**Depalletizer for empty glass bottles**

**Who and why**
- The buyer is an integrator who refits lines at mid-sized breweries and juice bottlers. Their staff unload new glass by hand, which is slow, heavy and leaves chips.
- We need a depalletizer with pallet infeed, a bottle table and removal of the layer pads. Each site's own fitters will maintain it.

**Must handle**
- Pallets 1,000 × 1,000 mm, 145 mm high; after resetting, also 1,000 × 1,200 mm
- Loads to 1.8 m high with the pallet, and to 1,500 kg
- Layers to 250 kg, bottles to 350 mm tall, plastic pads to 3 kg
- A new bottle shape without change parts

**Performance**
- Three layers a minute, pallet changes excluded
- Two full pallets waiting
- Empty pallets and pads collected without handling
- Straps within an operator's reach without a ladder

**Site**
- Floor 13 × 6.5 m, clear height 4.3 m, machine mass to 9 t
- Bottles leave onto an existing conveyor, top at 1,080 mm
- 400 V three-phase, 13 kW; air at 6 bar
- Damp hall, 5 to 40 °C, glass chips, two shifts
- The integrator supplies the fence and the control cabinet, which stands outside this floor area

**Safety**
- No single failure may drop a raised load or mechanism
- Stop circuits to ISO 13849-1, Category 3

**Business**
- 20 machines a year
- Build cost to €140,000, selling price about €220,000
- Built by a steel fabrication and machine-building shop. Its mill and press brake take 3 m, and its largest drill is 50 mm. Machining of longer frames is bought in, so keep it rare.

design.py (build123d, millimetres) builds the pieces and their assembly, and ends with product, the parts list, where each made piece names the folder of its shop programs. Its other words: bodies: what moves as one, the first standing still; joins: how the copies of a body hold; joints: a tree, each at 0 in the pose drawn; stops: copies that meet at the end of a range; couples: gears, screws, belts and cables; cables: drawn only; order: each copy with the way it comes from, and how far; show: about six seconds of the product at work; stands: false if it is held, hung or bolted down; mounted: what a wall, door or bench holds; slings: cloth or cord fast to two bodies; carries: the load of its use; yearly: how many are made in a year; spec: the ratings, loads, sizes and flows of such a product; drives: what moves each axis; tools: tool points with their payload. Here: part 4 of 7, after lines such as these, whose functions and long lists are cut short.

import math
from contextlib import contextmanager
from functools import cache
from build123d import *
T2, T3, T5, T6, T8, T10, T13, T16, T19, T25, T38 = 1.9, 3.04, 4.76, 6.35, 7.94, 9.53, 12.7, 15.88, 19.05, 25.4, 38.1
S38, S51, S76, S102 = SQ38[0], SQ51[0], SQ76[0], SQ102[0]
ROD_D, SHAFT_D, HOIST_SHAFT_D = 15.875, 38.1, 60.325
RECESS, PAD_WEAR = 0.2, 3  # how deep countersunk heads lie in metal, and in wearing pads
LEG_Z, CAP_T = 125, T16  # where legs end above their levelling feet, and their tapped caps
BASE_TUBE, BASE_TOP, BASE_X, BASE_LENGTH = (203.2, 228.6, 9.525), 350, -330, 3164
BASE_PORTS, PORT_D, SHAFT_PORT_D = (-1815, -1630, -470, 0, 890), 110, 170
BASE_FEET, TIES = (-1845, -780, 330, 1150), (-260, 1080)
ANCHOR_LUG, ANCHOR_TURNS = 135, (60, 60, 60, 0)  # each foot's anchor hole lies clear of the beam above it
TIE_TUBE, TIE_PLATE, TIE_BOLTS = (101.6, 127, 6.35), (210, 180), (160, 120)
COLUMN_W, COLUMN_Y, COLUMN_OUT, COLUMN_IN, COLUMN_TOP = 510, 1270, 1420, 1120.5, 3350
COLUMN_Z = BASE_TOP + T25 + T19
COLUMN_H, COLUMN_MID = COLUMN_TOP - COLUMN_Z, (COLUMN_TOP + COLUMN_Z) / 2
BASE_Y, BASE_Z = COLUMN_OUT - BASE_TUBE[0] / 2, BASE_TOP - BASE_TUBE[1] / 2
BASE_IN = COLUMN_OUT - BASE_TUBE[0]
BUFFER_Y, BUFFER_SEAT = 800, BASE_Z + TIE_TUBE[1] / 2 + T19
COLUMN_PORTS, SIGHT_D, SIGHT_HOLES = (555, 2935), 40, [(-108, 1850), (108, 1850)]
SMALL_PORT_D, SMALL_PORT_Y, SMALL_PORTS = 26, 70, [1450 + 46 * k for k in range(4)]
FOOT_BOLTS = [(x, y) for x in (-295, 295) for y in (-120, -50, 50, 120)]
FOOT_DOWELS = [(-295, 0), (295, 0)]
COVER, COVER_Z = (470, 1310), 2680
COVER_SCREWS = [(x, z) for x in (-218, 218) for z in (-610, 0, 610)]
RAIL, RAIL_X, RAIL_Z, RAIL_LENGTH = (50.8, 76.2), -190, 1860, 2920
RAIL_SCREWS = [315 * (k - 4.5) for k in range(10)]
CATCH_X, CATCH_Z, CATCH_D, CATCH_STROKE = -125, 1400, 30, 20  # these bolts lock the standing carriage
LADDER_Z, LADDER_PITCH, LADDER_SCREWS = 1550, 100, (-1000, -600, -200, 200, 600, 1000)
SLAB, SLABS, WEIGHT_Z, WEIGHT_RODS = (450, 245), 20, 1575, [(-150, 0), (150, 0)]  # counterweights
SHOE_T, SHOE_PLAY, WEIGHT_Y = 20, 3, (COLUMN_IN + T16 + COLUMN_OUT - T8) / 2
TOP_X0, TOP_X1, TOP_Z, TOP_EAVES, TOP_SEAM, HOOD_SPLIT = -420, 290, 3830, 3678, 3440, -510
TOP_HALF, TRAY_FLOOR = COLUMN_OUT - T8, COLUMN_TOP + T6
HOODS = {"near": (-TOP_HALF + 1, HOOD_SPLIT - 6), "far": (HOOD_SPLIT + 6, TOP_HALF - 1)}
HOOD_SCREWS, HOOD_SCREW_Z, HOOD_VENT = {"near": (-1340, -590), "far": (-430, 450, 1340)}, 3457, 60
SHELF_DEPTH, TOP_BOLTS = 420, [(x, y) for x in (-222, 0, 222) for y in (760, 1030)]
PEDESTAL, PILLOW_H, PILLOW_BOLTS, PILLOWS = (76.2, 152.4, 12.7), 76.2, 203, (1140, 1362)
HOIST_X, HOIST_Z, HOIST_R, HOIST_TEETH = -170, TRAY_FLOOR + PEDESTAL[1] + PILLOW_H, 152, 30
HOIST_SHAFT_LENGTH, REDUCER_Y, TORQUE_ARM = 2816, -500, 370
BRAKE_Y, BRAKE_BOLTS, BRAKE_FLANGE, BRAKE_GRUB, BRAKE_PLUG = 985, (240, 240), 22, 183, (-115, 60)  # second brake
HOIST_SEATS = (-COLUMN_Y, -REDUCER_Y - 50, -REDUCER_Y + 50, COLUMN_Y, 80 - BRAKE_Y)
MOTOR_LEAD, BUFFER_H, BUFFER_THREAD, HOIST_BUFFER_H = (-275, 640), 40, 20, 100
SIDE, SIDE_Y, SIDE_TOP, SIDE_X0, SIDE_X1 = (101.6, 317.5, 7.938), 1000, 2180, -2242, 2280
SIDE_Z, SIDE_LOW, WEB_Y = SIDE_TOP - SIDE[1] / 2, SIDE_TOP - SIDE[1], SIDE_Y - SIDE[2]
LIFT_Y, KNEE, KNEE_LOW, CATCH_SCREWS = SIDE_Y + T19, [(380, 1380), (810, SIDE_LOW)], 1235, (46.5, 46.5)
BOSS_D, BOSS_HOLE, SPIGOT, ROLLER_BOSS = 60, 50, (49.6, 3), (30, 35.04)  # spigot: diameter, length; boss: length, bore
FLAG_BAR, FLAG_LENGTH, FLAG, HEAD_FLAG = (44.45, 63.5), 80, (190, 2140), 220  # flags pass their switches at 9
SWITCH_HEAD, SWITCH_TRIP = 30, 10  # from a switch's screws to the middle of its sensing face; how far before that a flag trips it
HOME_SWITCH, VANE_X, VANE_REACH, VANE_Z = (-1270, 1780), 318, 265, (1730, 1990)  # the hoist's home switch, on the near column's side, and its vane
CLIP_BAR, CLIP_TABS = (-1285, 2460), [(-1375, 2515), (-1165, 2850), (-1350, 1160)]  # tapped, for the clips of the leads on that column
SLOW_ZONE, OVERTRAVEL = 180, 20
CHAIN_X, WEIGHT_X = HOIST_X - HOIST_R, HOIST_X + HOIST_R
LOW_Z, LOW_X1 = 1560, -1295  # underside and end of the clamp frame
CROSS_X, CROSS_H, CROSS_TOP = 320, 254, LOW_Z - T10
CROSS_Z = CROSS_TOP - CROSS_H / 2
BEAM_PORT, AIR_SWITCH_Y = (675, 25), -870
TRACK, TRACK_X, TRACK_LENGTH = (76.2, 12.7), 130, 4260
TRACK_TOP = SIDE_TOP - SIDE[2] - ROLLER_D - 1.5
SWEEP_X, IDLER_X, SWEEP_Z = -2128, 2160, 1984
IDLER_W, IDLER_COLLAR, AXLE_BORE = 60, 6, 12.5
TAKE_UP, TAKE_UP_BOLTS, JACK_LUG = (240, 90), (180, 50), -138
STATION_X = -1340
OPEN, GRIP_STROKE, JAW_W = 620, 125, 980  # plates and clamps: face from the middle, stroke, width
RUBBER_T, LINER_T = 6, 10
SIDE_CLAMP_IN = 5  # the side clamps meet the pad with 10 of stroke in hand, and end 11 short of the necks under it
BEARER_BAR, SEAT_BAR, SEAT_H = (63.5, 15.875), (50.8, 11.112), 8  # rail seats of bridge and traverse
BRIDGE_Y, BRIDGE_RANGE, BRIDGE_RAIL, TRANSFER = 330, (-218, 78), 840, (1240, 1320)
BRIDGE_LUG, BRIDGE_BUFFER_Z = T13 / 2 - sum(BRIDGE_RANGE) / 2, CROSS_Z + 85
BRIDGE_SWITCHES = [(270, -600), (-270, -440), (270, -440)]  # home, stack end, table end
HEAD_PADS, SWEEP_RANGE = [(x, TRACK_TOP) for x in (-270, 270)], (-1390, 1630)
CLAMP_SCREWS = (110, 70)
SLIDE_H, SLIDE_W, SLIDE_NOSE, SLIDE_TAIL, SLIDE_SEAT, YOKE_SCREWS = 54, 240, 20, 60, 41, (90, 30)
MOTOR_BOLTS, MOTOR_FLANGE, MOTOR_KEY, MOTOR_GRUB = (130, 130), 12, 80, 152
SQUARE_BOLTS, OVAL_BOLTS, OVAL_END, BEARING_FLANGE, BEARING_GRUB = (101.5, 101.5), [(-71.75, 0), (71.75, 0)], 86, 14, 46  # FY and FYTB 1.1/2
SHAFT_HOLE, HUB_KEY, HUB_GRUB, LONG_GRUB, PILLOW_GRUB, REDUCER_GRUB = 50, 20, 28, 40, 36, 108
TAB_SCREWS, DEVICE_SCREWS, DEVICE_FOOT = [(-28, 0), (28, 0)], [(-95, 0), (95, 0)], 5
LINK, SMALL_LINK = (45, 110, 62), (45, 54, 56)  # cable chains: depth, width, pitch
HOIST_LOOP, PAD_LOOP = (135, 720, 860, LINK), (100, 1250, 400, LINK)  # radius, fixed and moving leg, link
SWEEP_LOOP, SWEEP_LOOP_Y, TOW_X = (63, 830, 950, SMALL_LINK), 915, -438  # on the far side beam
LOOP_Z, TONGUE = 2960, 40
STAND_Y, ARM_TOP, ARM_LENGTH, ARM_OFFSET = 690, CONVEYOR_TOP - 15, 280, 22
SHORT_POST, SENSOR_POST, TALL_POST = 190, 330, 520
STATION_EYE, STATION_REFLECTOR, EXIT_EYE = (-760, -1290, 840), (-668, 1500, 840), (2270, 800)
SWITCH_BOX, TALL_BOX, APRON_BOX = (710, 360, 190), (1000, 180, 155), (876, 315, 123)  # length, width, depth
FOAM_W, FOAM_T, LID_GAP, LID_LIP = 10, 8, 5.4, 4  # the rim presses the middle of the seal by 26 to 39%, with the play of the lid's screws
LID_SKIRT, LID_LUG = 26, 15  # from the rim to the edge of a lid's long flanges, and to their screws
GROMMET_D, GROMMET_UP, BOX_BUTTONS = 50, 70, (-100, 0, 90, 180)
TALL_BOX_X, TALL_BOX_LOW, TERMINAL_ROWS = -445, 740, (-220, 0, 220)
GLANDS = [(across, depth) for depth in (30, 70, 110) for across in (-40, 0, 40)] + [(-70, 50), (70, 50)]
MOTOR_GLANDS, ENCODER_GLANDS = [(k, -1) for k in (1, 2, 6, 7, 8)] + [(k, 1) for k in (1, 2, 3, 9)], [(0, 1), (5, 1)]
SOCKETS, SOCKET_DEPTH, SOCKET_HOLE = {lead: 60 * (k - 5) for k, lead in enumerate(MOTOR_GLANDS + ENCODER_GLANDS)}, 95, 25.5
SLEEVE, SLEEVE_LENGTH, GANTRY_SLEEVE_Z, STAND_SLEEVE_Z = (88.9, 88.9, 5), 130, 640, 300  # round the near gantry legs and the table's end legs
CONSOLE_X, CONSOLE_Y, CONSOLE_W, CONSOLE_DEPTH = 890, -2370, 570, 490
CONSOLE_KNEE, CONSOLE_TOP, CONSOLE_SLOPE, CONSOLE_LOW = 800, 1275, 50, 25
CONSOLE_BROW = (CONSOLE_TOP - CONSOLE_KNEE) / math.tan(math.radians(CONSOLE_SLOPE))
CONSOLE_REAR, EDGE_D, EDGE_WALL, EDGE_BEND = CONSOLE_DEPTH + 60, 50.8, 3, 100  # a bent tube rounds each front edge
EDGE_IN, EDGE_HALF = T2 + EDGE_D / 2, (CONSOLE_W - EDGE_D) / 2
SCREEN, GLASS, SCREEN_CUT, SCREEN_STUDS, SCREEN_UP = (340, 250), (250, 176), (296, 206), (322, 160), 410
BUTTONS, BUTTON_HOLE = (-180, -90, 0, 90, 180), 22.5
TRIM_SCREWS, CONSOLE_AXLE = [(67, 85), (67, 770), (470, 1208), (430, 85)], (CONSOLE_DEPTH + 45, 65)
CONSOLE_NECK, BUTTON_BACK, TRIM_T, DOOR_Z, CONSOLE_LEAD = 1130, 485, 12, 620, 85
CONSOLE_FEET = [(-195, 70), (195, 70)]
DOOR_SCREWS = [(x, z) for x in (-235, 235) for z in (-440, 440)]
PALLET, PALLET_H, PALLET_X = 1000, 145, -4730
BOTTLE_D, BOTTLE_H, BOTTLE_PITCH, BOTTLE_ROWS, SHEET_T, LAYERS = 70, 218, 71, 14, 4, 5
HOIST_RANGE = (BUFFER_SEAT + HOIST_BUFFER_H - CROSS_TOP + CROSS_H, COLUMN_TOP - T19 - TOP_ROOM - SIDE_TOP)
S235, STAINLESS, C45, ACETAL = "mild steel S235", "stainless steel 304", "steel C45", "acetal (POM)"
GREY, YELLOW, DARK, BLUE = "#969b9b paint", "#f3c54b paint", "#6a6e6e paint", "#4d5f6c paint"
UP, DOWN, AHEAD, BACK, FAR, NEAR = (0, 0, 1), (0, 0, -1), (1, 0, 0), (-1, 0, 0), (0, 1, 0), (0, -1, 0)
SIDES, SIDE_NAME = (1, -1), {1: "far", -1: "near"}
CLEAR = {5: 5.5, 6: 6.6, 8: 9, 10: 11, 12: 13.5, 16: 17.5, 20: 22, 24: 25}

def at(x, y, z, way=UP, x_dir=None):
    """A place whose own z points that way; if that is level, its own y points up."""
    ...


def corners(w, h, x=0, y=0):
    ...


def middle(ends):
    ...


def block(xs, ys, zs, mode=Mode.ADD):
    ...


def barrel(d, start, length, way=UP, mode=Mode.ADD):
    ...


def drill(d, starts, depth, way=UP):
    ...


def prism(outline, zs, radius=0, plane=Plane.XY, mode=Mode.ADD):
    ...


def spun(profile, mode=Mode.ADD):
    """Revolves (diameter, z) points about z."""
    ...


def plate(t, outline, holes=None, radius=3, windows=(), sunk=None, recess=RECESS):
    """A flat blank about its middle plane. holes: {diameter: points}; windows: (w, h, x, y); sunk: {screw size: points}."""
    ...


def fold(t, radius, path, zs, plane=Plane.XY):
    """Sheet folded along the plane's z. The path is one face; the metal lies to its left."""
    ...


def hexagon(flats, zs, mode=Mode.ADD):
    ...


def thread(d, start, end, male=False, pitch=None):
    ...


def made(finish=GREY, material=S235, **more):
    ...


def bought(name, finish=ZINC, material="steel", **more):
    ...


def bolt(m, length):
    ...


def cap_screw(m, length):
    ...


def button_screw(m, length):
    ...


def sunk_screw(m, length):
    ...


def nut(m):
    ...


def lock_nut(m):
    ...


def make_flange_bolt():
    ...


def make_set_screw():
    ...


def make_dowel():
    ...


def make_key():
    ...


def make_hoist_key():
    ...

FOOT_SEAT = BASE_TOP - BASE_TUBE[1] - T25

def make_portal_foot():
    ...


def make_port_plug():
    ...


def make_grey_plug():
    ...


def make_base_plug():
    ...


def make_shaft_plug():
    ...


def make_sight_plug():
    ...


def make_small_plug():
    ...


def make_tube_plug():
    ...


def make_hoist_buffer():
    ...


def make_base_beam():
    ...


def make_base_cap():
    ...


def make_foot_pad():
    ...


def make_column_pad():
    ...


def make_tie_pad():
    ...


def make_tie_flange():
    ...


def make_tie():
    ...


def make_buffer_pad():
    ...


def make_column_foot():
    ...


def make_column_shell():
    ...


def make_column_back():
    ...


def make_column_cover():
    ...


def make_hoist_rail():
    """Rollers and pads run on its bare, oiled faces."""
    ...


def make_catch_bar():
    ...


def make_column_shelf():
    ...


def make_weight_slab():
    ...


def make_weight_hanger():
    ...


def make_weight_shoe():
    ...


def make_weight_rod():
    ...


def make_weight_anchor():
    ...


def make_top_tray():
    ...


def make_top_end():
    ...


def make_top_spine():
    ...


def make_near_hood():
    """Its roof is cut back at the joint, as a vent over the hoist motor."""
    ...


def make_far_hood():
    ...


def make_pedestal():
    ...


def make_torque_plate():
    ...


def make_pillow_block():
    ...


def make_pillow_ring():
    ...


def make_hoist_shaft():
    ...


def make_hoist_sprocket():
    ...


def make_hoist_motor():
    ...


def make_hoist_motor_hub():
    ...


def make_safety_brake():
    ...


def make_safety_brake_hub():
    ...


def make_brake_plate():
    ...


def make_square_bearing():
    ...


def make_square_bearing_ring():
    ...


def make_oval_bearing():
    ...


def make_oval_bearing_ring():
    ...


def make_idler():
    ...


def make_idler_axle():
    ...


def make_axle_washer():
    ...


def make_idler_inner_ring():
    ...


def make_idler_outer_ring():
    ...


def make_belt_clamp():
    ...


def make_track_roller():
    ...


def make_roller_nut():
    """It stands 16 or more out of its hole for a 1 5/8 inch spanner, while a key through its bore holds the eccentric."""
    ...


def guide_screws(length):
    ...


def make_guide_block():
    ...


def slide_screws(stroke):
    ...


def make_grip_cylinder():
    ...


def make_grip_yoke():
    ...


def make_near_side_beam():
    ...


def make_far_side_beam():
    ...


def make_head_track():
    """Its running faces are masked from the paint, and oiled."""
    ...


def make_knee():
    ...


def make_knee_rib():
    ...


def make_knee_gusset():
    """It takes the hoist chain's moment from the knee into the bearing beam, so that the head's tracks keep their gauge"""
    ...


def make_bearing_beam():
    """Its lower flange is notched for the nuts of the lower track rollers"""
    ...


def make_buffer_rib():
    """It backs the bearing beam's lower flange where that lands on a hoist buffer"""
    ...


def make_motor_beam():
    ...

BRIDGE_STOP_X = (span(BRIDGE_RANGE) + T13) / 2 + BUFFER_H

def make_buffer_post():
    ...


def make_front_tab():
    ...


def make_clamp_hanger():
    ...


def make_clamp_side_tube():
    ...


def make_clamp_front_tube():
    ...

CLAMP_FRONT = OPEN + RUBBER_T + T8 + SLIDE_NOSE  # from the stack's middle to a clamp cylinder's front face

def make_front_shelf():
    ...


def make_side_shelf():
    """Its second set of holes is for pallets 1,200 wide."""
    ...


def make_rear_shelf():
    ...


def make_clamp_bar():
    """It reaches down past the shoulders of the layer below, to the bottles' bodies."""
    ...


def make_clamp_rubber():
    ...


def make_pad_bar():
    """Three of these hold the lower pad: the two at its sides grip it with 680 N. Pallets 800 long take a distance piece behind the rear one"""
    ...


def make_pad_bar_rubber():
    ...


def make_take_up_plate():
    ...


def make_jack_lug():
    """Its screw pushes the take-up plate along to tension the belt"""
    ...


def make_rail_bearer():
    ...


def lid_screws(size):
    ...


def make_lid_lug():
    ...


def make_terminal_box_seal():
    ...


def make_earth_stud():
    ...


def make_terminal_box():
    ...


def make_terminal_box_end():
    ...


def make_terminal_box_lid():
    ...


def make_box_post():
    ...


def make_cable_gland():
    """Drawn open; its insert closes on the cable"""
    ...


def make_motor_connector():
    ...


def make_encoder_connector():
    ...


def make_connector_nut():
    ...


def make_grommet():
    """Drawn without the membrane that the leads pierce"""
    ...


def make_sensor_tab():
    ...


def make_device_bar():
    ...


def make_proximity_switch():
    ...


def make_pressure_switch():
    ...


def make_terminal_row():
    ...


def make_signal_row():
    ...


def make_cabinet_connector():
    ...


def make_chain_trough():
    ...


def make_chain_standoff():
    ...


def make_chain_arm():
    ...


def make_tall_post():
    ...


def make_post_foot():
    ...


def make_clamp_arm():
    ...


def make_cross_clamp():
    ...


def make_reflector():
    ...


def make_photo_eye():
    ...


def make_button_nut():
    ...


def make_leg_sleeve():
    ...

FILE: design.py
# ------------------------------------------------------------------------ console

SLOPE = Plane((0, CONSOLE_KNEE, 0), UP, (-math.sin(math.radians(CONSOLE_SLOPE)), math.cos(math.radians(CONSOLE_SLOPE)), 0))


def console_line(inset):
    """The console's top, slope and front, so far inside the skin."""
    brow, knee = (inset * math.tan(math.radians(angle / 2)) for angle in (CONSOLE_SLOPE, 90 - CONSOLE_SLOPE))
    return [(CONSOLE_REAR, CONSOLE_TOP - inset), (CONSOLE_BROW + brow, CONSOLE_TOP - inset), (inset, CONSOLE_KNEE - knee), (inset, CONSOLE_LOW)]


CONSOLE_BACK = [(CONSOLE_DEPTH, CONSOLE_LOW), (CONSOLE_DEPTH, CONSOLE_NECK), (CONSOLE_REAR, CONSOLE_NECK + 80)]
EDGE_PATH = [(EDGE_IN, CONSOLE_LOW + T5), *console_line(EDGE_IN)[2:0:-1], (CONSOLE_REAR - T3, CONSOLE_TOP - EDGE_IN)]


@made(YELLOW)
def make_console_edge():
    with BuildPart() as part:
        with BuildLine() as path:
            FilletPolyline(*EDGE_PATH, radius=EDGE_BEND)
        with BuildSketch(Plane(EDGE_PATH[0], z_dir=FAR)):
            Circle(EDGE_D / 2)
            Circle(EDGE_D / 2 - EDGE_WALL, mode=Mode.SUBTRACT)
        sweep(path=path.line)
    return part.part


@made(YELLOW)
def make_console_face():
    with BuildPart() as part:
        fold(T2, EDGE_BEND + EDGE_D / 2, console_line(0), (-EDGE_HALF, EDGE_HALF))
        with BuildSketch(SLOPE):
            with Locations((0, SCREEN_UP)):
                RectangleRounded(SCREEN_CUT[0] + 1, SCREEN_CUT[1] + 1, 2)
                with Locations(*corners(*SCREEN_STUDS)):
                    Circle(CLEAR[5] / 2)
        extrude(amount=-T2, mode=Mode.SUBTRACT)
        with BuildSketch(Plane.YZ):
            with Locations((330, 0), (365, 0), (400, 0)):
                SlotOverall(2 * EDGE_HALF - 30, 6, rotation=90)  # vents
        extrude(amount=T2, mode=Mode.SUBTRACT)
        drill(BUTTON_HOLE, [(BUTTON_BACK, CONSOLE_TOP, x) for x in BUTTONS], T2, NEAR)
    return part.part


@made(YELLOW)
def make_console_side():
    with BuildPart() as part:
        with BuildSketch() as blank:
            Polygon(*CONSOLE_BACK, *console_line(EDGE_IN), align=None)
            fillet([blank.vertices().sort_by_distance(p)[0] for p in EDGE_PATH[1:3]], EDGE_BEND)
            with Locations(*TRIM_SCREWS):
                Circle(CLEAR[6] / 2, mode=Mode.SUBTRACT)
        extrude(amount=T3 / 2, both=True)
    return part.part


@made("#9a9da1 plastic", ACETAL)
def make_console_trim():
    outer, inner = console_line(32)[1:3], console_line(102)[2:0:-1]
    outline = [(32, 50), (465, 50), (465, 120), (102, 120), *inner, (515, inner[1][1]), (545, 1213), (545, outer[0][1]), *outer]
    return plate(TRIM_T, outline, {CLEAR[6]: TRIM_SCREWS}, 20)


@made(YELLOW)
def make_console_back():
    with BuildPart() as part:
        fold(T3, 3, CONSOLE_BACK + [(CONSOLE_REAR, CONSOLE_TOP - T2)], (-CONSOLE_W / 2, CONSOLE_W / 2))
        fillet(part.edges().filter_by(Axis.X).group_by(Axis.Y)[-1], EDGE_D / 2)
        with BuildSketch(Plane.YZ.offset(CONSOLE_DEPTH)):
            with Locations((DOOR_Z, 0)):
                RectangleRounded(840, 420, 20)
        extrude(amount=-T3, mode=Mode.SUBTRACT)
        drill(CLEAR[6], [(CONSOLE_DEPTH, DOOR_Z + z, x) for x, z in DOOR_SCREWS], T3, BACK)
        drill(GROMMET_D, [(CONSOLE_DEPTH, CONSOLE_LEAD, 0)], T3, BACK)
    return part.part


@made(YELLOW)
def make_console_door():
    return plate(T2, corners(510, 920), {CLEAR[6]: DOOR_SCREWS}, 10)


@made(YELLOW)
def make_console_floor():
    return plate(T5, corners(CONSOLE_W, CONSOLE_DEPTH - T2 - T3, 0, (CONSOLE_DEPTH + T2 - T3) / 2), {CLEAR[8]: CONSOLE_FEET}, EDGE_D / 2)


@made(YELLOW)
def make_wheel_lug():
    return plate(T13, [(CONSOLE_DEPTH - CONSOLE_AXLE[0], -35), (25, -22), (25, 22), (CONSOLE_DEPTH - CONSOLE_AXLE[0], 35)], {12: [(0, 0)]})


@bought("nylon wheel 130 on a stub axle M12", "steel", threads=[thread(12, (0, 0, 0), (0, 0, -13), True)])
def make_wheel_axle():
    with BuildPart() as part:
        spun([(0, -13), (12, -13), (12, 0), (20, 0), (20, 66), (30, 66), (30, 71), (0, 71)])
        hexagon(24, (0, 33))
    return part.part


@bought("nylon wheel 130 on a stub axle M12", "#d8d2c0 plastic", "PA6")
def make_console_wheel():
    d = 2 * CONSOLE_AXLE[1]
    with BuildPart() as part:
        spun([(20.1, 33.5), (d - 10, 33.5), (d, 38), (d, 61), (d - 10, 65.5), (d - 30, 65.5), (d - 36, 58), (46, 58), (40, 65.5), (20.1, 65.5)])
    return part.part


@bought("touch panel 12 inch, 24 V 20 W, with studs M5", "#8e969e plastic", "aluminium", grams=2100,
        threads=[thread(5, (x, y, 0), (x, y, -12), True) for x, y in corners(*SCREEN_STUDS)])
def make_touch_panel():
    with BuildPart() as part:
        prism(corners(*SCREEN), (0, 6), 6)
        prism(corners(*SCREEN_CUT), (-50, 0), 2)
        for x, y in corners(*SCREEN_STUDS):
            barrel(5, (x, y, 0), 12, DOWN)
        prism(corners(GLASS[0] + 3, GLASS[1] + 3), (3, 6), mode=Mode.SUBTRACT)
    return part.part


@bought("touch panel 12 inch, 24 V 20 W, with studs M5", "#5b565c plastic", "glass", grams=200)
def make_touch_glass():
    with BuildPart() as part:
        prism(corners(*GLASS), (4, 6))
    return part.part


@bought("foam glazing tape 8 x 1", "black rubber", "foam")
def make_glazing_tape():
    with BuildPart() as part:
        prism(corners(*GLASS), (3, 4))
        prism(corners(GLASS[0] - 16, GLASS[1] - 16), (3, 4), mode=Mode.SUBTRACT)
    return part.part


# ------------------------------------------------------------------------ load


@bought("perimeter-base block pallet 1000 x 1000", "#8d7354 paint", "pine", prop=True)
def make_pallet():
    half = PALLET / 2
    with BuildPart() as part:
        for k in (-1, 0, 1):
            block((-half, half), (k * 450 - 50, k * 450 + 50), (0, 22))
            for zs in ((0, 22), (100, 122)):
                block((k * 440 - 60, k * 440 + 60), (-half, half), zs)
        with Locations((0, 0, 61)):
            with GridLocations(440, 450, 3, 3):
                Box(120, 100, 78)
        for k in range(-3, 4):
            block((-half, half), (k * 148 - 56, k * 148 + 56), (122, PALLET_H))
    return part.part


@bought("layer pad 1000 x 1000", "#c9a91e plastic", "PP", grams=1100, prop=True)
def make_layer_pad():
    with BuildPart() as part:
        prism(corners(PALLET, PALLET), (0, SHEET_T), 40)
    return part.part


@bought("layer of 196 brown glass bottles", "#24130a plastic", "glass", grams=70000, prop=True)
def make_bottle_layer():
    """The bottles of a layer are drawn as one, on a thin web"""
    with BuildPart() as bottle:
        spun([(0, 0.5), (BOTTLE_D, 0.5), (BOTTLE_D, 115), (34, 155), (26, BOTTLE_H), (0, BOTTLE_H)])
    with BuildPart() as part:
        prism(corners(PALLET - 4, PALLET - 4), (0, 0.5), 34)
        with GridLocations(BOTTLE_PITCH, BOTTLE_PITCH, BOTTLE_ROWS, BOTTLE_ROWS):
            add(bottle.part)
    return part.part


# ======================================================================== where each copy goes, in the order of assembly

PLACES, BODIES, JOINS, ORDER, JOINTS, STOPS, COUPLES, DRIVES, CABLE_CHAINS = {}, {"frame": []}, [], [], [], [], [], [], []
SEATS = {}  # where each device sits that a cable or hose reaches
CYLINDERS = {}  # stroke and height of each guided cylinder
BENCH = [(ORDER, "frame")]


def put(make, *places, way=None, travel=120, path=None, body=None, **joins):
    """Fits copies of a piece in one step, by default along their own z. Joins are given as weld=copy or weld=[copies]."""
    names = []
    for place in places:
        PLACES.setdefault(make.piece, []).append(place)
        names.append(f"{make.piece}-{len(PLACES[make.piece])}")
        JOINS.extend([names[-1], other, how] for how, others in joins.items() for other in ([others] if isinstance(others, str) else others))
    BODIES.setdefault(body or BENCH[-1][1], []).extend(names)
    BENCH[-1][0].append({"put": list(names), **({"path": path} if path else {"from": way or axis_of(places[0]), "travel": travel})})
    return names[0] if len(names) == 1 else names


def latest(make):
    return f"{make.piece}-{len(PLACES[make.piece])}"


def unit(*parts, way=None, travel=200):
    """Fits the parts of one bought unit in one step; each is (piece, place) or (piece, place, body)."""
    names = [put(make, place, way=way, travel=travel, body=body[0] if body else None) for make, place, *body in parts]
    steps = BENCH[-1][0]
    steps[-len(parts):] = [{**steps[-len(parts)], "put": list(names)}]
    return names


@contextmanager
def group(name, way=UP, body=None, travel=300, path=None):
    """What is put inside is built aside, and then fitted as one."""
    BENCH.append(([], body or BENCH[-1][1]))
    yield
    ORDER.append({"group": name, "steps": BENCH.pop()[0]})
    BENCH[-1][0].append({"put": ["@" + name], **({"path": path} if path else {"from": way, "travel": travel})})


@contextmanager
def carried_by(body):
    BENCH.append((BENCH[-1][0], body))
    yield
    BENCH.pop()


def wind(make, place):
    name = put(make, place)
    BENCH[-1][0][-1] = {"put": [name], "in_place": "wound"}
    return name


def axis_of(place, own=UP):
    return [round(v, 6) + 0.0 for v in (place * Pos(*own)).position - place.position]


def point_of(place, own=(0, 0, 0)):
    return [round(v, 3) + 0.0 for v in (place * Pos(*own)).position]


def screws(make, face, points, lift=0):
    return put(make, *[face * Pos(x, y, lift) for x, y in points])


def joint(name, kind, on, place, own=UP, **more):
    JOINTS.append({"name": name, "type": kind, "on": on, "moves": name, "at": point_of(place), "axis": axis_of(place, own), **more})


def stops(name, ends, pairs):
    STOPS.extend({"joint": name, "at": end, "between": list(pair)} for end, pair in zip(ends, pairs))


def drive(name, by, rated, peak, speed, brake=False):
    DRIVES.append({"joint": name, "by": by, "rated": rated, "peak": peak, "speed": speed, "brake": brake})


def set_screw(hub, z, d=SHAFT_D, **how):
    put(make_set_screw, hub * at(0, d / 2 + 10, z, FAR), travel=80, **how)


def key(line, z, make=make_key, body=None):
    put(make, line * Pos(0, 0, z), way=axis_of(line, AHEAD), body=body)


def keyed_wheel(make, line, seat, grub, end=UP):
    """Key, wheel and set screw on the shaft at line; the wheel comes over that end."""
    key(line, seat)
    wheel = put(make, line * Pos(0, 0, seat - HUB_KEY), way=axis_of(line, end))
    set_screw(line, seat - HUB_KEY + grub)
    return wheel


def through_bolts(make, m, length, face, points, lift, wall):
    """Their heads lie lift before the face, and their lock nuts behind the wall."""
    screws(make(m, length), face, points, lift)
    put(lock_nut(m), *[face * at(x, y, -wall, DOWN) for x, y in points])


def flange_bearing(face, body, wall, oval=False):
    unit((make_oval_bearing if oval else make_square_bearing, face), (make_oval_bearing_ring if oval else make_square_bearing_ring, face, body))
    through_bolts(bolt, 12, 40, face, OVAL_BOLTS if oval else corners(*SQUARE_BOLTS), BEARING_FLANGE, wall)
    return face


def geared_motor(case, hub, face, body, wall, turn=0):
    """face: on the flange, with x toward the shaft's key; turn: from there to the motor."""
    SEATS[body] = face * Rot(0, 0, turn)
    pair = unit((case, SEATS[body]), (hub, face, body))
    if wall < T13:
        through_bolts(cap_screw, 10, 35, face, corners(*MOTOR_BOLTS), MOTOR_FLANGE, wall)
    elif wall < T16:  # only their heads lie beside the drive chain
        through_bolts(bolt, 10, 40, face * at(0, 0, 0, DOWN), corners(*MOTOR_BOLTS), wall, MOTOR_FLANGE)
    else:
        screws(cap_screw(10, 25), face, corners(*MOTOR_BOLTS), MOTOR_FLANGE)
    return pair


def guided_cylinder(name, case, yoke, seat, stroke, out=0, h=SLIDE_H):
    """Returns both parts, and the face of the yoke."""
    SEATS[name], CYLINDERS[name] = seat, (stroke, h)
    pair = unit((case, seat), (yoke, seat * Pos(out, 0, 0), name))
    screws(cap_screw(8, 50), seat, slide_screws(stroke), SLIDE_SEAT)
    return pair, seat * at(out + SLIDE_NOSE, 0, h / 2, AHEAD)


def track_rollers(faces):
    rollers = put(make_track_roller, *[face * Pos(0, 0, ROLLER_BOSS[0]) for face in faces])
    put(make_roller_nut, *[face * at(0, 0, -SPIGOT[1], DOWN) for face in faces])
    return rollers


def jack_lug(make, face, host, x=JACK_LUG):
    put(make, face * at(x, 0, 0, (math.copysign(1, x), 0, 0)), way=axis_of(face), weld=host)


def jack_screw(name, face, x, tip):
    """It goes through the lug at x, and bears on what it tensions at tip."""
    e = math.copysign(1, x)
    with group(name + " jack", path=[axis_of(face, move) for move in ((e * 60, 0, 0), (0, 0, 200))]):
        put(bolt(8, 60), face * at(tip + e * 60, 0, T16 / 2, (e, 0, 0)))
        put(nut(8), face * at(x + e * T13 / 2, 0, T16 / 2, (e, 0, 0)), way=axis_of(face, (-e, 0, 0)))

def idler_pulley(name, face):
    centre = face * Pos(0, 0, T16 + IDLER_COLLAR + IDLER_W / 2)
    with group(name + " take-up", axis_of(face)):
        put(make_take_up_plate, face * Pos(0, 0, T16 / 2))
        with group(name, axis_of(face)):
            wheel = put(make_idler, centre, body=name)
            for end in (UP, DOWN):
                seat = centre * at(0, 0, end[2] * (IDLER_W / 2 - 15), end)
                JOINS.append([unit((make_idler_outer_ring, seat, name), (make_idler_inner_ring, seat))[0], wheel, "press"])
            put(make_idler_axle, face * Pos(0, 0, T16), way=axis_of(face, DOWN))
        put(make_axle_washer, centre * Pos(0, 0, (IDLER_W + T2) / 2))
        put(cap_screw(12, 80), centre * Pos(0, 0, IDLER_W / 2 + T2))
    jack_screw(name, face, JACK_LUG, -TAKE_UP[0] / 2)
    screws(make_flange_bolt, face, corners(*TAKE_UP_BOLTS), T16)
    joint(name, "hinge", BENCH[-1][1], centre, UP if sum(axis_of(face)) > 0 else DOWN)
    return wheel


def belt_clamp(face, way):
    """face: the inside of the belt."""
    clamp = put(make_belt_clamp, face * Pos(0, 0, 5), way=way)
    screws(bolt(8, 30), face, corners(*CLAMP_SCREWS), 10)
    return clamp


def profile_rail(make, seat, length, blocks, body):
    """The rail is pressed against its seat's shoulder and screwed down."""
    put(make, seat)
    screws(cap_screw(6, 20), seat, guide_screws(length), 13)
    for x in sorted(blocks):
        put(make_guide_block, seat * Pos(x, 0, 0), way=axis_of(seat, AHEAD), body=body)


def tab(face, host):
    put(make_sensor_tab, face * Pos(0, 0, T6 / 2), weld=host)
    return face * Pos(0, 0, T6)


def sensor(name, seat, make=make_proximity_switch, holes=TAB_SCREWS):
    SEATS[name] = seat
    put(make, seat)
    screws(cap_screw(5, 10), seat, holes, DEVICE_FOOT)


def switches(name, faces, host, make=make_proximity_switch):
    for k, seat in enumerate([tab(face, host) for face in faces]):
        sensor(f"{name} switch {k}", seat, make)


def trip_spots(ends, flag, margin):
    """From the middle of a flag of that length to the sensing faces that it trips margin before each end."""
    return [end + e * (flag / 2 + SWITCH_TRIP - margin) for end, e in zip(ends, (-1, 1))]


def switch_spots(ends, *home):
    """Along an axis from its flag: overtravel, slow-down, any home, slow-down and overtravel switch."""
    return sorted(spot - SWITCH_HEAD for spot in (*home, *trip_spots(ends, FLAG_LENGTH, OVERTRAVEL), *trip_spots(ends, FLAG_LENGTH, SLOW_ZONE)))


def device_bar(face, host):
    put(make_device_bar, face * Pos(0, 0, T6 / 2), weld=host)
    return face * Pos(0, 0, T6)


def device(name, seat, make):
    sensor(f"{name} {make.piece.lower()}", seat, make, DEVICE_SCREWS)


def button(name, make, face, path=None):
    SEATS[name] = face
    put(make, face)
    put(make_button_nut, face * at(0, 0, -T2, DOWN), path=path)


def enclosure(name, makes, size, back, host, inside, buttons=(), switch=None, glands=()):
    """back: the middle of the box's back, with z out of the host and x along the box. inside: (piece, place along the box)."""
    shell, end, lid, seal = makes
    body, front = back * at(0, 0, 0, AHEAD), back * Pos(0, 0, size[2] + LID_GAP + T2)
    with group(name, axis_of(back, AHEAD), travel=150):
        box = put(shell, body, weld=host)
        for s in SIDES:
            put(end, body * Pos(0, 0, s * (size[0] - T6) / 2), way=axis_of(back), weld=box)
            put(make_lid_lug, body * at(s * (size[1] + T10) / 2, size[2] - LID_LUG, 0, (s, 0, 0)), weld=box)
        seats = [device_bar(back * Pos(x, 0, T2), box) for _, x in inside]
        if glands:
            earth_stud(name, back * Pos(310, 60, T2), box)
    for s in SIDES[:1] if glands else SIDES:
        SEATS[name, s] = body * at(s * size[1] / 2, size[2] / 2, GROMMET_UP - size[0] / 2, (s, 0, 0))
        put(make_grommet, SEATS[name, s], press=box)
    for s in SIDES if glands else ():
        put(make_cable_gland, *[body * at(x, y, s * size[0] / 2, (0, 0, s)) for x, y in glands])
    for lead, z in SOCKETS.items() if glands else ():
        face = body * at(size[1] / 2, SOCKET_DEPTH, z, AHEAD)
        put(make_motor_connector if lead in MOTOR_GLANDS else make_encoder_connector, face)
        put(make_connector_nut, face * at(0, 0, -T2, DOWN), path=[axis_of(face, (0, 0, -40)), axis_of(back, (0, 0, 150))])
    for seat, (make, _) in zip(seats, inside):
        device(name, seat, make)
    with group(name + " lid", axis_of(back), travel=60):
        cover = put(lid, back * at(0, 0, 0, NEAR))
        if switch:
            sensor(name + " switch", tab(front * switch, cover), make_pressure_switch)
        if glands:
            earth_stud(name + " lid", front * at(310, 60, -T2, DOWN), cover)
        put(seal, front * Pos(0, 0, -T2), way=axis_of(back, DOWN), glue=cover)
        for k, (make, x) in enumerate(zip(buttons, BOX_BUTTONS)):
            button(f"{name} button {k}", make, front * Pos(x, 0, 0))
    for s in SIDES:
        put(button_screw(5, 10), *[body * at(x, y, s * (size[0] / 2 + T2), (0, 0, s)) for x, y in lid_screws(size)])
        put(button_screw(5, 10), body * at(s * (size[1] / 2 + T10 + T2), size[2] - LID_LUG, 0, (s, 0, 0)))


def leg(make, cap, foot, x, y, top, host, sleeve_z=None):
    """A leg welded under its host, with its cap and levelling foot."""
    post = put(make, at(x, y, (top + LEG_Z + CAP_T) / 2), way=DOWN, weld=host)
    if sleeve_z:
        put(make_leg_sleeve, at(x + (SLEEVE[0] - S76) / 2 - SLEEVE[2], y, sleeve_z), way=DOWN, travel=sleeve_z, weld=post)  # it lies against one face
    put(cap, at(x, y, LEG_Z + CAP_T / 2), way=DOWN, weld=post)
    put(foot, at(x, y, 0), way=DOWN)
    return post


def plugged_tubes(make, length, places, **how):
    names = [put(make, place, **how) for place in places]
    for name, place in zip(names, places):
        for s in SIDES:
            put(make_tube_plug, place * at(0, 0, s * length / 2, (0, 0, s)), press=name)
    return names


def cross_arm(post, x, y, z, way, reach):
    """A cross clamp on a post, and its arm, which reaches that way. Returns the arm and its tip."""
    place = at(x, y, z, UP, Vector(way).cross(Vector(UP)) * math.copysign(1, sum(way)))
    tip = at(*point_of(place, (ARM_OFFSET, 0, 0)), way) * Pos(0, 0, reach)
    return put(make_clamp_arm, tip * at(0, 0, -ARM_LENGTH / 2, DOWN), clamp=put(make_cross_clamp, place, clamp=post)), tip


def light_barrier(name, post, x, y, z, way, reach, path=None):
    """The photo-eye looks toward +X or +Y, and its reflector looks back."""
    name, make = (name, make_photo_eye) if sum(way) > 0 else (name + " reflector", make_reflector)
    with group(name, travel=135, path=path):
        arm, SEATS[name] = cross_arm(post, x, y, z, way, reach)
        put(make, SEATS[name], clamp=arm)


def toward(start, end):
    return tuple((Vector(end) - Vector(start)).normalized())


def earth_stud(name, face, host):
    SEATS[name + " earth"] = face
    put(make_earth_stud, face, weld=host)


# ------------------------------------------------------------------------ portal


TALL_BOX_AT = at(TALL_BOX_X, BASE_Y, TALL_BOX_LOW + TALL_BOX[0] / 2, BACK, UP)


def fit_terminal_box(beam):
    post = put(make_box_post, at(TALL_BOX_X + S51 / 2, BASE_Y, (BASE_TOP + TALL_BOX_LOW + TALL_BOX[0]) / 2), weld=beam)
    seat = device_bar(at(TALL_BOX_X + S51 / 2 + 8, BASE_Y + S51 / 2, TALL_BOX_LOW + 500, FAR, UP), post)
    earth_stud("base", at(TALL_BOX_X, BASE_Y, BASE_TOP + 240, BACK, DOWN), post)
    enclosure("terminal box", (make_terminal_box, make_terminal_box_end, make_terminal_box_lid, make_terminal_box_seal), TALL_BOX, TALL_BOX_AT, post,
              list(zip((make_terminal_row, make_signal_row, make_signal_row), TERMINAL_ROWS)), glands=GLANDS)
    device("base", seat, make_cabinet_connector)


def fit_base_beam(s):
    y = s * BASE_Y
    with group(f"{SIDE_NAME[s]} base beam", (0, s, 0)):
        beam = put(make_base_beam, at(BASE_X, y, BASE_Z, AHEAD))
        ends = [at(BASE_X + e * (BASE_LENGTH + T8) / 2, y, BASE_Z, (e, 0, 0)) for e in SIDES]
        caps = [put(make_base_cap, end, weld=beam) for end in ends]
        put(make_foot_pad, *[at(x, y, FOOT_SEAT + T25 / 2, DOWN) for x in BASE_FEET], weld=beam)
        put(make_tie_pad, *[at(x, s * (BASE_IN - T16 / 2), BASE_Z, (0, -s, 0)) for x in TIES], weld=beam)
        pad = put(make_column_pad, at(0, s * COLUMN_Y, BASE_TOP + T25 / 2), weld=beam)
        if s > 0:
            fit_terminal_box(beam)
        else:  # a load that has run too far breaks this beam
            stand = at(*STATION_EYE[:2], BASE_TOP)
            post = put(make_tall_post, stand * Pos(0, 0, TALL_POST / 2), weld=put(make_post_foot, stand * Pos(0, 0, T16 / 2), weld=beam))
            light_barrier("station eye", post, *STATION_EYE, toward(STATION_EYE, STATION_REFLECTOR), 120)
        put(make_portal_foot, *[at(x, y, 0) * Rot(0, 0, -s * turn) for x, turn in zip(BASE_FEET, ANCHOR_TURNS)], way=DOWN)
        for end, cap in zip(ends, caps):
            put(make_port_plug, end * Pos(0, 0, T8 / 2), press=cap)
        for e in SIDES:
            put(make_base_plug, *[at(x, y + e * BASE_TUBE[0] / 2, BASE_Z, (0, e, 0)) for x in BASE_PORTS], press=beam)
    return pad


def fit_ties():
    for x, name, way in zip(TIES, ("middle tie", "end tie"), (BACK, AHEAD)):
        with group(name, way):
            tie = put(make_tie, at(x, 0, BASE_Z, NEAR))
            for s in SIDES:
                put(make_tie_flange, at(x, s * (BASE_IN - 1.5 * T16), BASE_Z, (0, s, 0)), weld=tie)
                if way == BACK:
                    put(make_buffer_pad, at(x, s * BUFFER_Y, BUFFER_SEAT - T19 / 2), weld=tie)
        for s in SIDES:
            screws(bolt(12, 30), at(x, s * (BASE_IN - 2 * T16), BASE_Z, (0, -s, 0)), corners(*TIE_BOLTS))
    put(make_hoist_buffer, *[at(TIES[0], s * BUFFER_Y, BUFFER_SEAT) for s in SIDES])


HOIST_LOOP_AT = at(COLUMN_W / 2 + S38 + T6 + LINK[0] / 2 + HOIST_LOOP[0], COLUMN_Y, LOOP_Z, NEAR)


def tongue(chain, loop, s):
    """The outside of a cable chain's fixed (-1) or moving (1) tongue, with z into the loop."""
    return chain * at(s * (loop[0] + loop[3][0] / 2), -loop[1 if s < 0 else 2] - TONGUE, 0, (-s, 0, 0), FAR)


def fit_column(s, pad):
    inward, outward = (0, -s, 0), (0, s, 0)
    with group(f"{SIDE_NAME[s]} column", outward):
        shell = put(make_column_shell, at(0, s * COLUMN_Y, COLUMN_MID, UP, (-s, 0, 0)))
        back = put(make_column_back, at(0, s * (COLUMN_IN + T16 / 2), COLUMN_MID, NEAR), way=inward, weld=shell)
        put(make_column_foot, at(0, s * COLUMN_Y, COLUMN_Z - T19 / 2), way=DOWN, weld=[shell, back])
        put(make_column_shelf, at(0, s * (COLUMN_IN - SHELF_DEPTH / 2), COLUMN_TOP - T19 / 2, UP, (s, 0, 0)), way=inward, weld=back)
        earth_stud(f"{SIDE_NAME[s]} column", at(-COLUMN_W / 2, s * (COLUMN_IN + 60), COLUMN_Z + 200, BACK, DOWN), shell)
        if s > 0:
            face = tongue(HOIST_LOOP_AT, HOIST_LOOP, -1) * Pos(0, 0, -T6)
            tab(face, put(make_chain_standoff, face * at(0, 0, -S38 / 2, AHEAD), way=AHEAD, weld=shell))
        else:
            switches("hoist", [at(FLAG[0], s * COLUMN_IN, FLAG[1] + rise, inward) for rise in switch_spots(HOIST_RANGE)], back)
            sensor("hoist home switch", tab(at(COLUMN_W / 2, *HOME_SWITCH, AHEAD), shell))
            device_bar(at(COLUMN_W / 2, *CLIP_BAR, AHEAD), shell)
            for spot in CLIP_TABS:
                tab(at(COLUMN_W / 2, *spot, AHEAD, UP), shell)
        put(make_hoist_rail, at(RAIL_X, s * (COLUMN_IN - RAIL[1] / 2), RAIL_Z, UP, (-s, 0, 0)), way=inward)
        screws(sunk_screw(12, 90), at(RAIL_X, s * COLUMN_IN, RAIL_Z, inward), [(0, z) for z in RAIL_SCREWS], RAIL[1] - RECESS)
        ladder = at(CATCH_X, s * (COLUMN_IN - T16 / 2), LADDER_Z, inward)
        put(make_catch_bar, ladder)
        screws(sunk_screw(10, 30), ladder, [(0, z) for z in LADDER_SCREWS], T16 / 2 - RECESS)
        for e in SIDES:
            put(make_grey_plug if e > 0 else make_port_plug, *[at(e * COLUMN_W / 2, s * COLUMN_Y, z, (e, 0, 0)) for z in COLUMN_PORTS], press=shell)
            put(make_small_plug, *[at(e * COLUMN_W / 2, s * (COLUMN_Y + SMALL_PORT_Y), z, (e, 0, 0)) for z in SMALL_PORTS], press=shell)
        put(make_sight_plug, *[at(x, s * COLUMN_OUT, z, outward) for x, z in SIGHT_HOLES], press=shell)
    foot = at(0, s * COLUMN_Y, COLUMN_Z)
    put(make_dowel, *[foot * Pos(x, y, -40) for x, y in FOOT_DOWELS], press=pad)
    screws(bolt(20, 40), foot, FOOT_BOLTS)
    fit_counterweight(s)
    cover = at(0, s * (COLUMN_OUT + T2 / 2), COVER_Z, outward)
    put(make_column_cover, cover)
    screws(button_screw(6, 10), cover, COVER_SCREWS, T2 / 2)


WEIGHT_TOP = WEIGHT_Z + SLABS * T38 + 2 * SHOE_T + T25


def fit_counterweight(s):
    name, z = f"{SIDE_NAME[s]} weight", WEIGHT_Z
    slab, shoe = [(make_weight_slab, T38)], [(make_weight_shoe, SHOE_T)]
    with group(name, body=name):
        for make, t in slab + shoe + slab * (SLABS - 1) + shoe + [(make_weight_hanger, T25)]:
            put(make, at(0, s * WEIGHT_Y, z + t / 2, (0, 0, s)), way=UP)
            z += t
        screws(make_weight_rod, at(0, s * WEIGHT_Y, z + 26), WEIGHT_RODS)
        screws(lock_nut(20), at(0, s * WEIGHT_Y, WEIGHT_Z, DOWN), WEIGHT_RODS)
        screws(lock_nut(20), at(0, s * WEIGHT_Y, z), WEIGHT_RODS)
        put(make_weight_anchor, at(WEIGHT_X, s * COLUMN_Y, z))
    joint(name, "slide", "frame", at(0, s * WEIGHT_Y, (WEIGHT_Z + z) / 2), range=[-HOIST_RANGE[1], -HOIST_RANGE[0]])
    COUPLES.append({"follows": name, "drive": "hoist", "ratio": -1, "cable": True})


def fit_top_beam():
    line = at(HOIST_X, 0, HOIST_Z, NEAR)

    def pillow(y):
        unit((make_pillow_block, line * Pos(0, 0, -y), "frame"), (make_pillow_ring, line * Pos(0, 0, -y)), way=FAR if y > 0 else NEAR)
        set_screw(line, PILLOW_GRUB - y, HOIST_SHAFT_D)

    with group("top beam"):
        tray = put(make_top_tray, at(0, 0, COLUMN_TOP, NEAR))
        spine = put(make_top_spine, at(100, 0, TRAY_FLOOR + S102 / 2, NEAR), way=UP, weld=tray)
        put(make_pedestal, *[at(HOIST_X, s * y, TRAY_FLOOR + PEDESTAL[1] / 2, AHEAD) for s in SIDES for y in PILLOWS], way=UP, weld=tray)
        put(make_torque_plate, at(HOIST_X + TORQUE_ARM, REDUCER_Y - 10 - T19 / 2, HOIST_Z, NEAR), way=UP, weld=tray)
        put(make_brake_plate, line * Pos(0, 0, -BRAKE_Y - T19 / 2), way=UP, weld=tray)
        earth_stud("top beam", at(MOTOR_LEAD[0] + 16, MOTOR_LEAD[1] - 160, TRAY_FLOOR, UP, FAR), tray)
        ends = {s: put(make_top_end, at(HOIST_X, s * (TOP_HALF + T8 / 2), HOIST_Z, NEAR), way=(0, s, 0), weld=[tray, spine]) for s in SIDES}
        put(make_grommet, at(*MOTOR_LEAD, COLUMN_TOP, DOWN), press=tray)
        with group("hoist drive", body="hoist shaft"):
            put(make_hoist_shaft, line)
            for z in HOIST_SEATS[1:3]:
                key(line, z, make_hoist_key)
            SEATS["hoist"] = line * Pos(0, 0, -REDUCER_Y)
            motor = unit((make_hoist_motor, SEATS["hoist"], "frame"), (make_hoist_motor_hub, SEATS["hoist"]))
            set_screw(line, REDUCER_GRUB - REDUCER_Y, HOIST_SHAFT_D)
            key(line, HOIST_SEATS[-1], make_hoist_key)
            SEATS["safety brake"] = line * Pos(0, 0, -BRAKE_Y)
            unit((make_safety_brake, SEATS["safety brake"], "frame"), (make_safety_brake_hub, SEATS["safety brake"]), way=FAR)
            set_screw(line, BRAKE_GRUB - BRAKE_Y, HOIST_SHAFT_D)
            for s in SIDES:
                pillow(s * PILLOWS[0])
                key(line, -s * COLUMN_Y, make_hoist_key)
                put(make_hoist_sprocket, line * Pos(0, 0, -s * COLUMN_Y), way=(0, s, 0))
                set_screw(line, LONG_GRUB - s * COLUMN_Y, HOIST_SHAFT_D)
                pillow(s * PILLOWS[1])
        for e in SIDES:
            spots = [(HOIST_X + e * PILLOW_BOLTS / 2, s * y) for y in PILLOWS for s in SIDES]
            screws(bolt(20, 70), at(0, 0, HOIST_Z - 50), spots)
            put(lock_nut(20), *[at(x, y, HOIST_Z - PILLOW_H - PEDESTAL[2], DOWN) for x, y in spots], path=[(0, 0, -35), (e * 65, 0, 0), (0, 0, 300)])
        put(bolt(16, 40), at(HOIST_X + TORQUE_ARM, REDUCER_Y + 10, HOIST_Z, FAR))
        put(bolt(12, 40), *[SEATS["safety brake"] * Pos(x, y, BRAKE_FLANGE) for x, y in corners(*BRAKE_BOLTS)], path=[(0, -230, 0), (0, 0, 450)])
    screws(bolt(16, 25), at(0, 0, TRAY_FLOOR), [(x, s * y) for x, y in TOP_BOLTS for s in SIDES])
    for s, make in zip(SIDES, (make_far_hood, make_near_hood)):
        put(make, at(0, middle(HOODS[SIDE_NAME[s]]), TOP_SEAM, NEAR), way=UP)
        for x, way in ((TOP_X0, BACK), (TOP_X1, AHEAD)):
            put(button_screw(6, 10), *[at(x, y, HOOD_SCREW_Z, way) for y in HOOD_SCREWS[SIDE_NAME[s]]])
        put(make_shaft_plug, at(HOIST_X, s * COLUMN_OUT, HOIST_Z, (0, s, 0)), press=ends[s])
    joint("hoist shaft", "hinge", "frame", line, DOWN)
    COUPLES.append({"follows": "hoist shaft", "drive": "hoist", "ratio": math.degrees(1 / HOIST_R), "cable": True})
    drive("hoist", motor, 6490, 18000, 790, brake=True)  # 17.5 N m x 60 x 0.94 on a radius of 152


# ------------------------------------------------------------------------ carriage

AROUND = {"rear": BACK, "front": AHEAD, "near": NEAR, "far": FAR}


def fit_carriage_frame():
    beams, knees, tubes = {}, {}, {}
    crosses = [put(make_bearing_beam, at(-CROSS_X, 0, CROSS_Z, FAR))]
    put(make_buffer_rib, *[at(T8 - CROSS_X, s * BUFFER_Y, CROSS_Z, NEAR) for s in SIDES], way=AHEAD, weld=crosses[0])
    for s in SIDES:
        knees[s] = put(make_knee, at(0, s * (SIDE_Y - T13 / 2), SIDE_LOW, NEAR), way=(0, s, 0), weld=crosses[0])
    crosses.append(put(make_motor_beam, at(CROSS_X, 0, CROSS_Z, NEAR), way=AHEAD, weld=knees.values()))
    put(make_rail_bearer, *[at(0, s * BRIDGE_Y, CROSS_TOP + BEARER_BAR[1] / 2, AHEAD) for s in SIDES], way=UP, weld=crosses)
    for e, cross in zip((-1, 1), crosses):
        put(make_buffer_post, at(e * BRIDGE_STOP_X, 0, BRIDGE_BUFFER_Z, (-e, 0, 0)), weld=cross)
    put(make_grey_plug, at(-CROSS_X, BEAM_PORT[0], CROSS_Z + BEAM_PORT[1], BACK), press=crosses[0])
    sensor("clamp air switch", tab(at(CROSS_X, AIR_SWITCH_Y, CROSS_Z, AHEAD), crosses[1]), make_pressure_switch)
    for s, make in zip(SIDES, (make_far_side_beam, make_near_side_beam)):
        inward, y = (0, -s, 0), s * (SIDE_Y - S51 / 2)
        for e in SIDES:
            low, high = (Vector(e * x, s * (SIDE_Y - T13 - 35), z) for x, z in KNEE)
            along = (high - low).normalized()
            put(make_knee_rib, Location(Plane((low + high) / 2, along, (-e * along.Z, 0, abs(along.X)))) * Pos(0, 0, 12), way=inward, weld=knees[s])
        beams[s] = put(make, at(0, s * SIDE_Y, SIDE_Z, AHEAD), way=UP, weld=knees[s])
        put(make_knee_gusset, at(-CROSS_X - T10 / 2, s * (SIDE_Y - T13), CROSS_TOP, (-s, 0, 0)), way=BACK, travel=30, weld=[crosses[0], knees[s], beams[s]])
        put(make_head_track, at(TRACK_X, s * (WEB_Y - TRACK[0] / 2), TRACK_TOP - TRACK[1] / 2, AHEAD), way=inward, weld=beams[s])
        jack_lug(make_jack_lug, SWEEP_IDLERS[s], beams[s])
        put(make_front_tab, at(SIDE_X0 + T13 / 2, s * (WEB_Y + SIDE_Y - SIDE[0]) / 2, SIDE_Z, (s, 0, 0)), way=BACK, weld=beams[s])
        hangers = put(make_clamp_hanger, *[at(x, y, (SIDE_LOW + LOW_Z + S51) / 2) for x in (SIDE_X0 + S51 / 2, LOW_X1 - S51 / 2)], way=DOWN, weld=beams[s])
        tubes[s] = put(make_clamp_side_tube, at((SIDE_X0 + LOW_X1) / 2, y, LOW_Z + S51 / 2, AHEAD), way=DOWN, weld=hangers)
    front = put(make_clamp_front_tube, at(SIDE_X0 + S51 / 2, 0, LOW_Z + S51 / 2, NEAR), way=BACK, weld=tubes.values())
    for way, make, host in zip(AROUND.values(), (make_front_shelf, make_rear_shelf, make_side_shelf, make_side_shelf), (front, crosses[0], tubes[-1], tubes[1])):
        put(make, clamp_seat(way) * Pos(0, 0, -T10 / 2), way=UP if way == AHEAD else DOWN, weld=host)
    face = tongue(HOIST_LOOP_AT, HOIST_LOOP, 1) * Pos(0, 0, -T6)
    arm = put(make_chain_arm, at(face.position.X + S51 / 2, (COLUMN_Y + 55 + SIDE_Y) / 2, face.position.Z, FAR), weld=beams[1])
    tab(face, arm)
    put(make_chain_trough, at(tongue(SWEEP_LOOP_AT, SWEEP_LOOP, -1).position.X, SWEEP_LOOP_Y, SIDE_TOP, AHEAD, UP), way=UP, weld=beams[1])
    earth_stud("carriage", at(face.position.X + S51 / 2, SIDE_Y + 150, face.position.Z - S51 / 2, DOWN, FAR), arm)
    switches("sweep", [at(HEAD_FLAG + x, -WEB_Y, SWEEP_Z, FAR, UP) for x in switch_spots(SWEEP_RANGE, 400)], beams[-1])
    for k, seat in enumerate([tab(at(x, y, CROSS_TOP), crosses[x > 0]) for x, y in BRIDGE_SWITCHES]):
        sensor(f"bridge switch {k}", seat)


def clamp_seat(way):
    """Three clamps lie within the frame, under which the full pallet comes in; the front one lies under the transfer plate."""
    reach = CLAMP_FRONT - SIDE_CLAMP_IN * abs(way[1])
    return at(STATION_X + way[0] * reach, way[1] * reach, LOW_Z + T10 * (way != AHEAD), UP, (-way[0], -way[1], 0))


def fit_stack_clamps():
    for side, way in AROUND.items():
        name, (beam, rubber) = side + " clamp", (make_clamp_bar, make_clamp_rubber) if way == AHEAD else (make_pad_bar, make_pad_bar_rubber)
        pair, face = guided_cylinder(name, make_grip_cylinder, make_grip_yoke, clamp_seat(way), GRIP_STROKE)
        jaw = put(beam, face * Pos(0, 0, T8 / 2), body=name)
        put(sunk_screw(8, 20), *[face * Pos(x, y, T8 - RECESS) for x, y in corners(*YOKE_SCREWS)], body=name)
        put(rubber, face * Pos(0, 0, T8 + RUBBER_T / 2), body=name, glue=jaw)
        joint(name, "slide", "hoist", face, range=[0, GRIP_STROKE])
        drive(name, pair, 680, 750, 150)
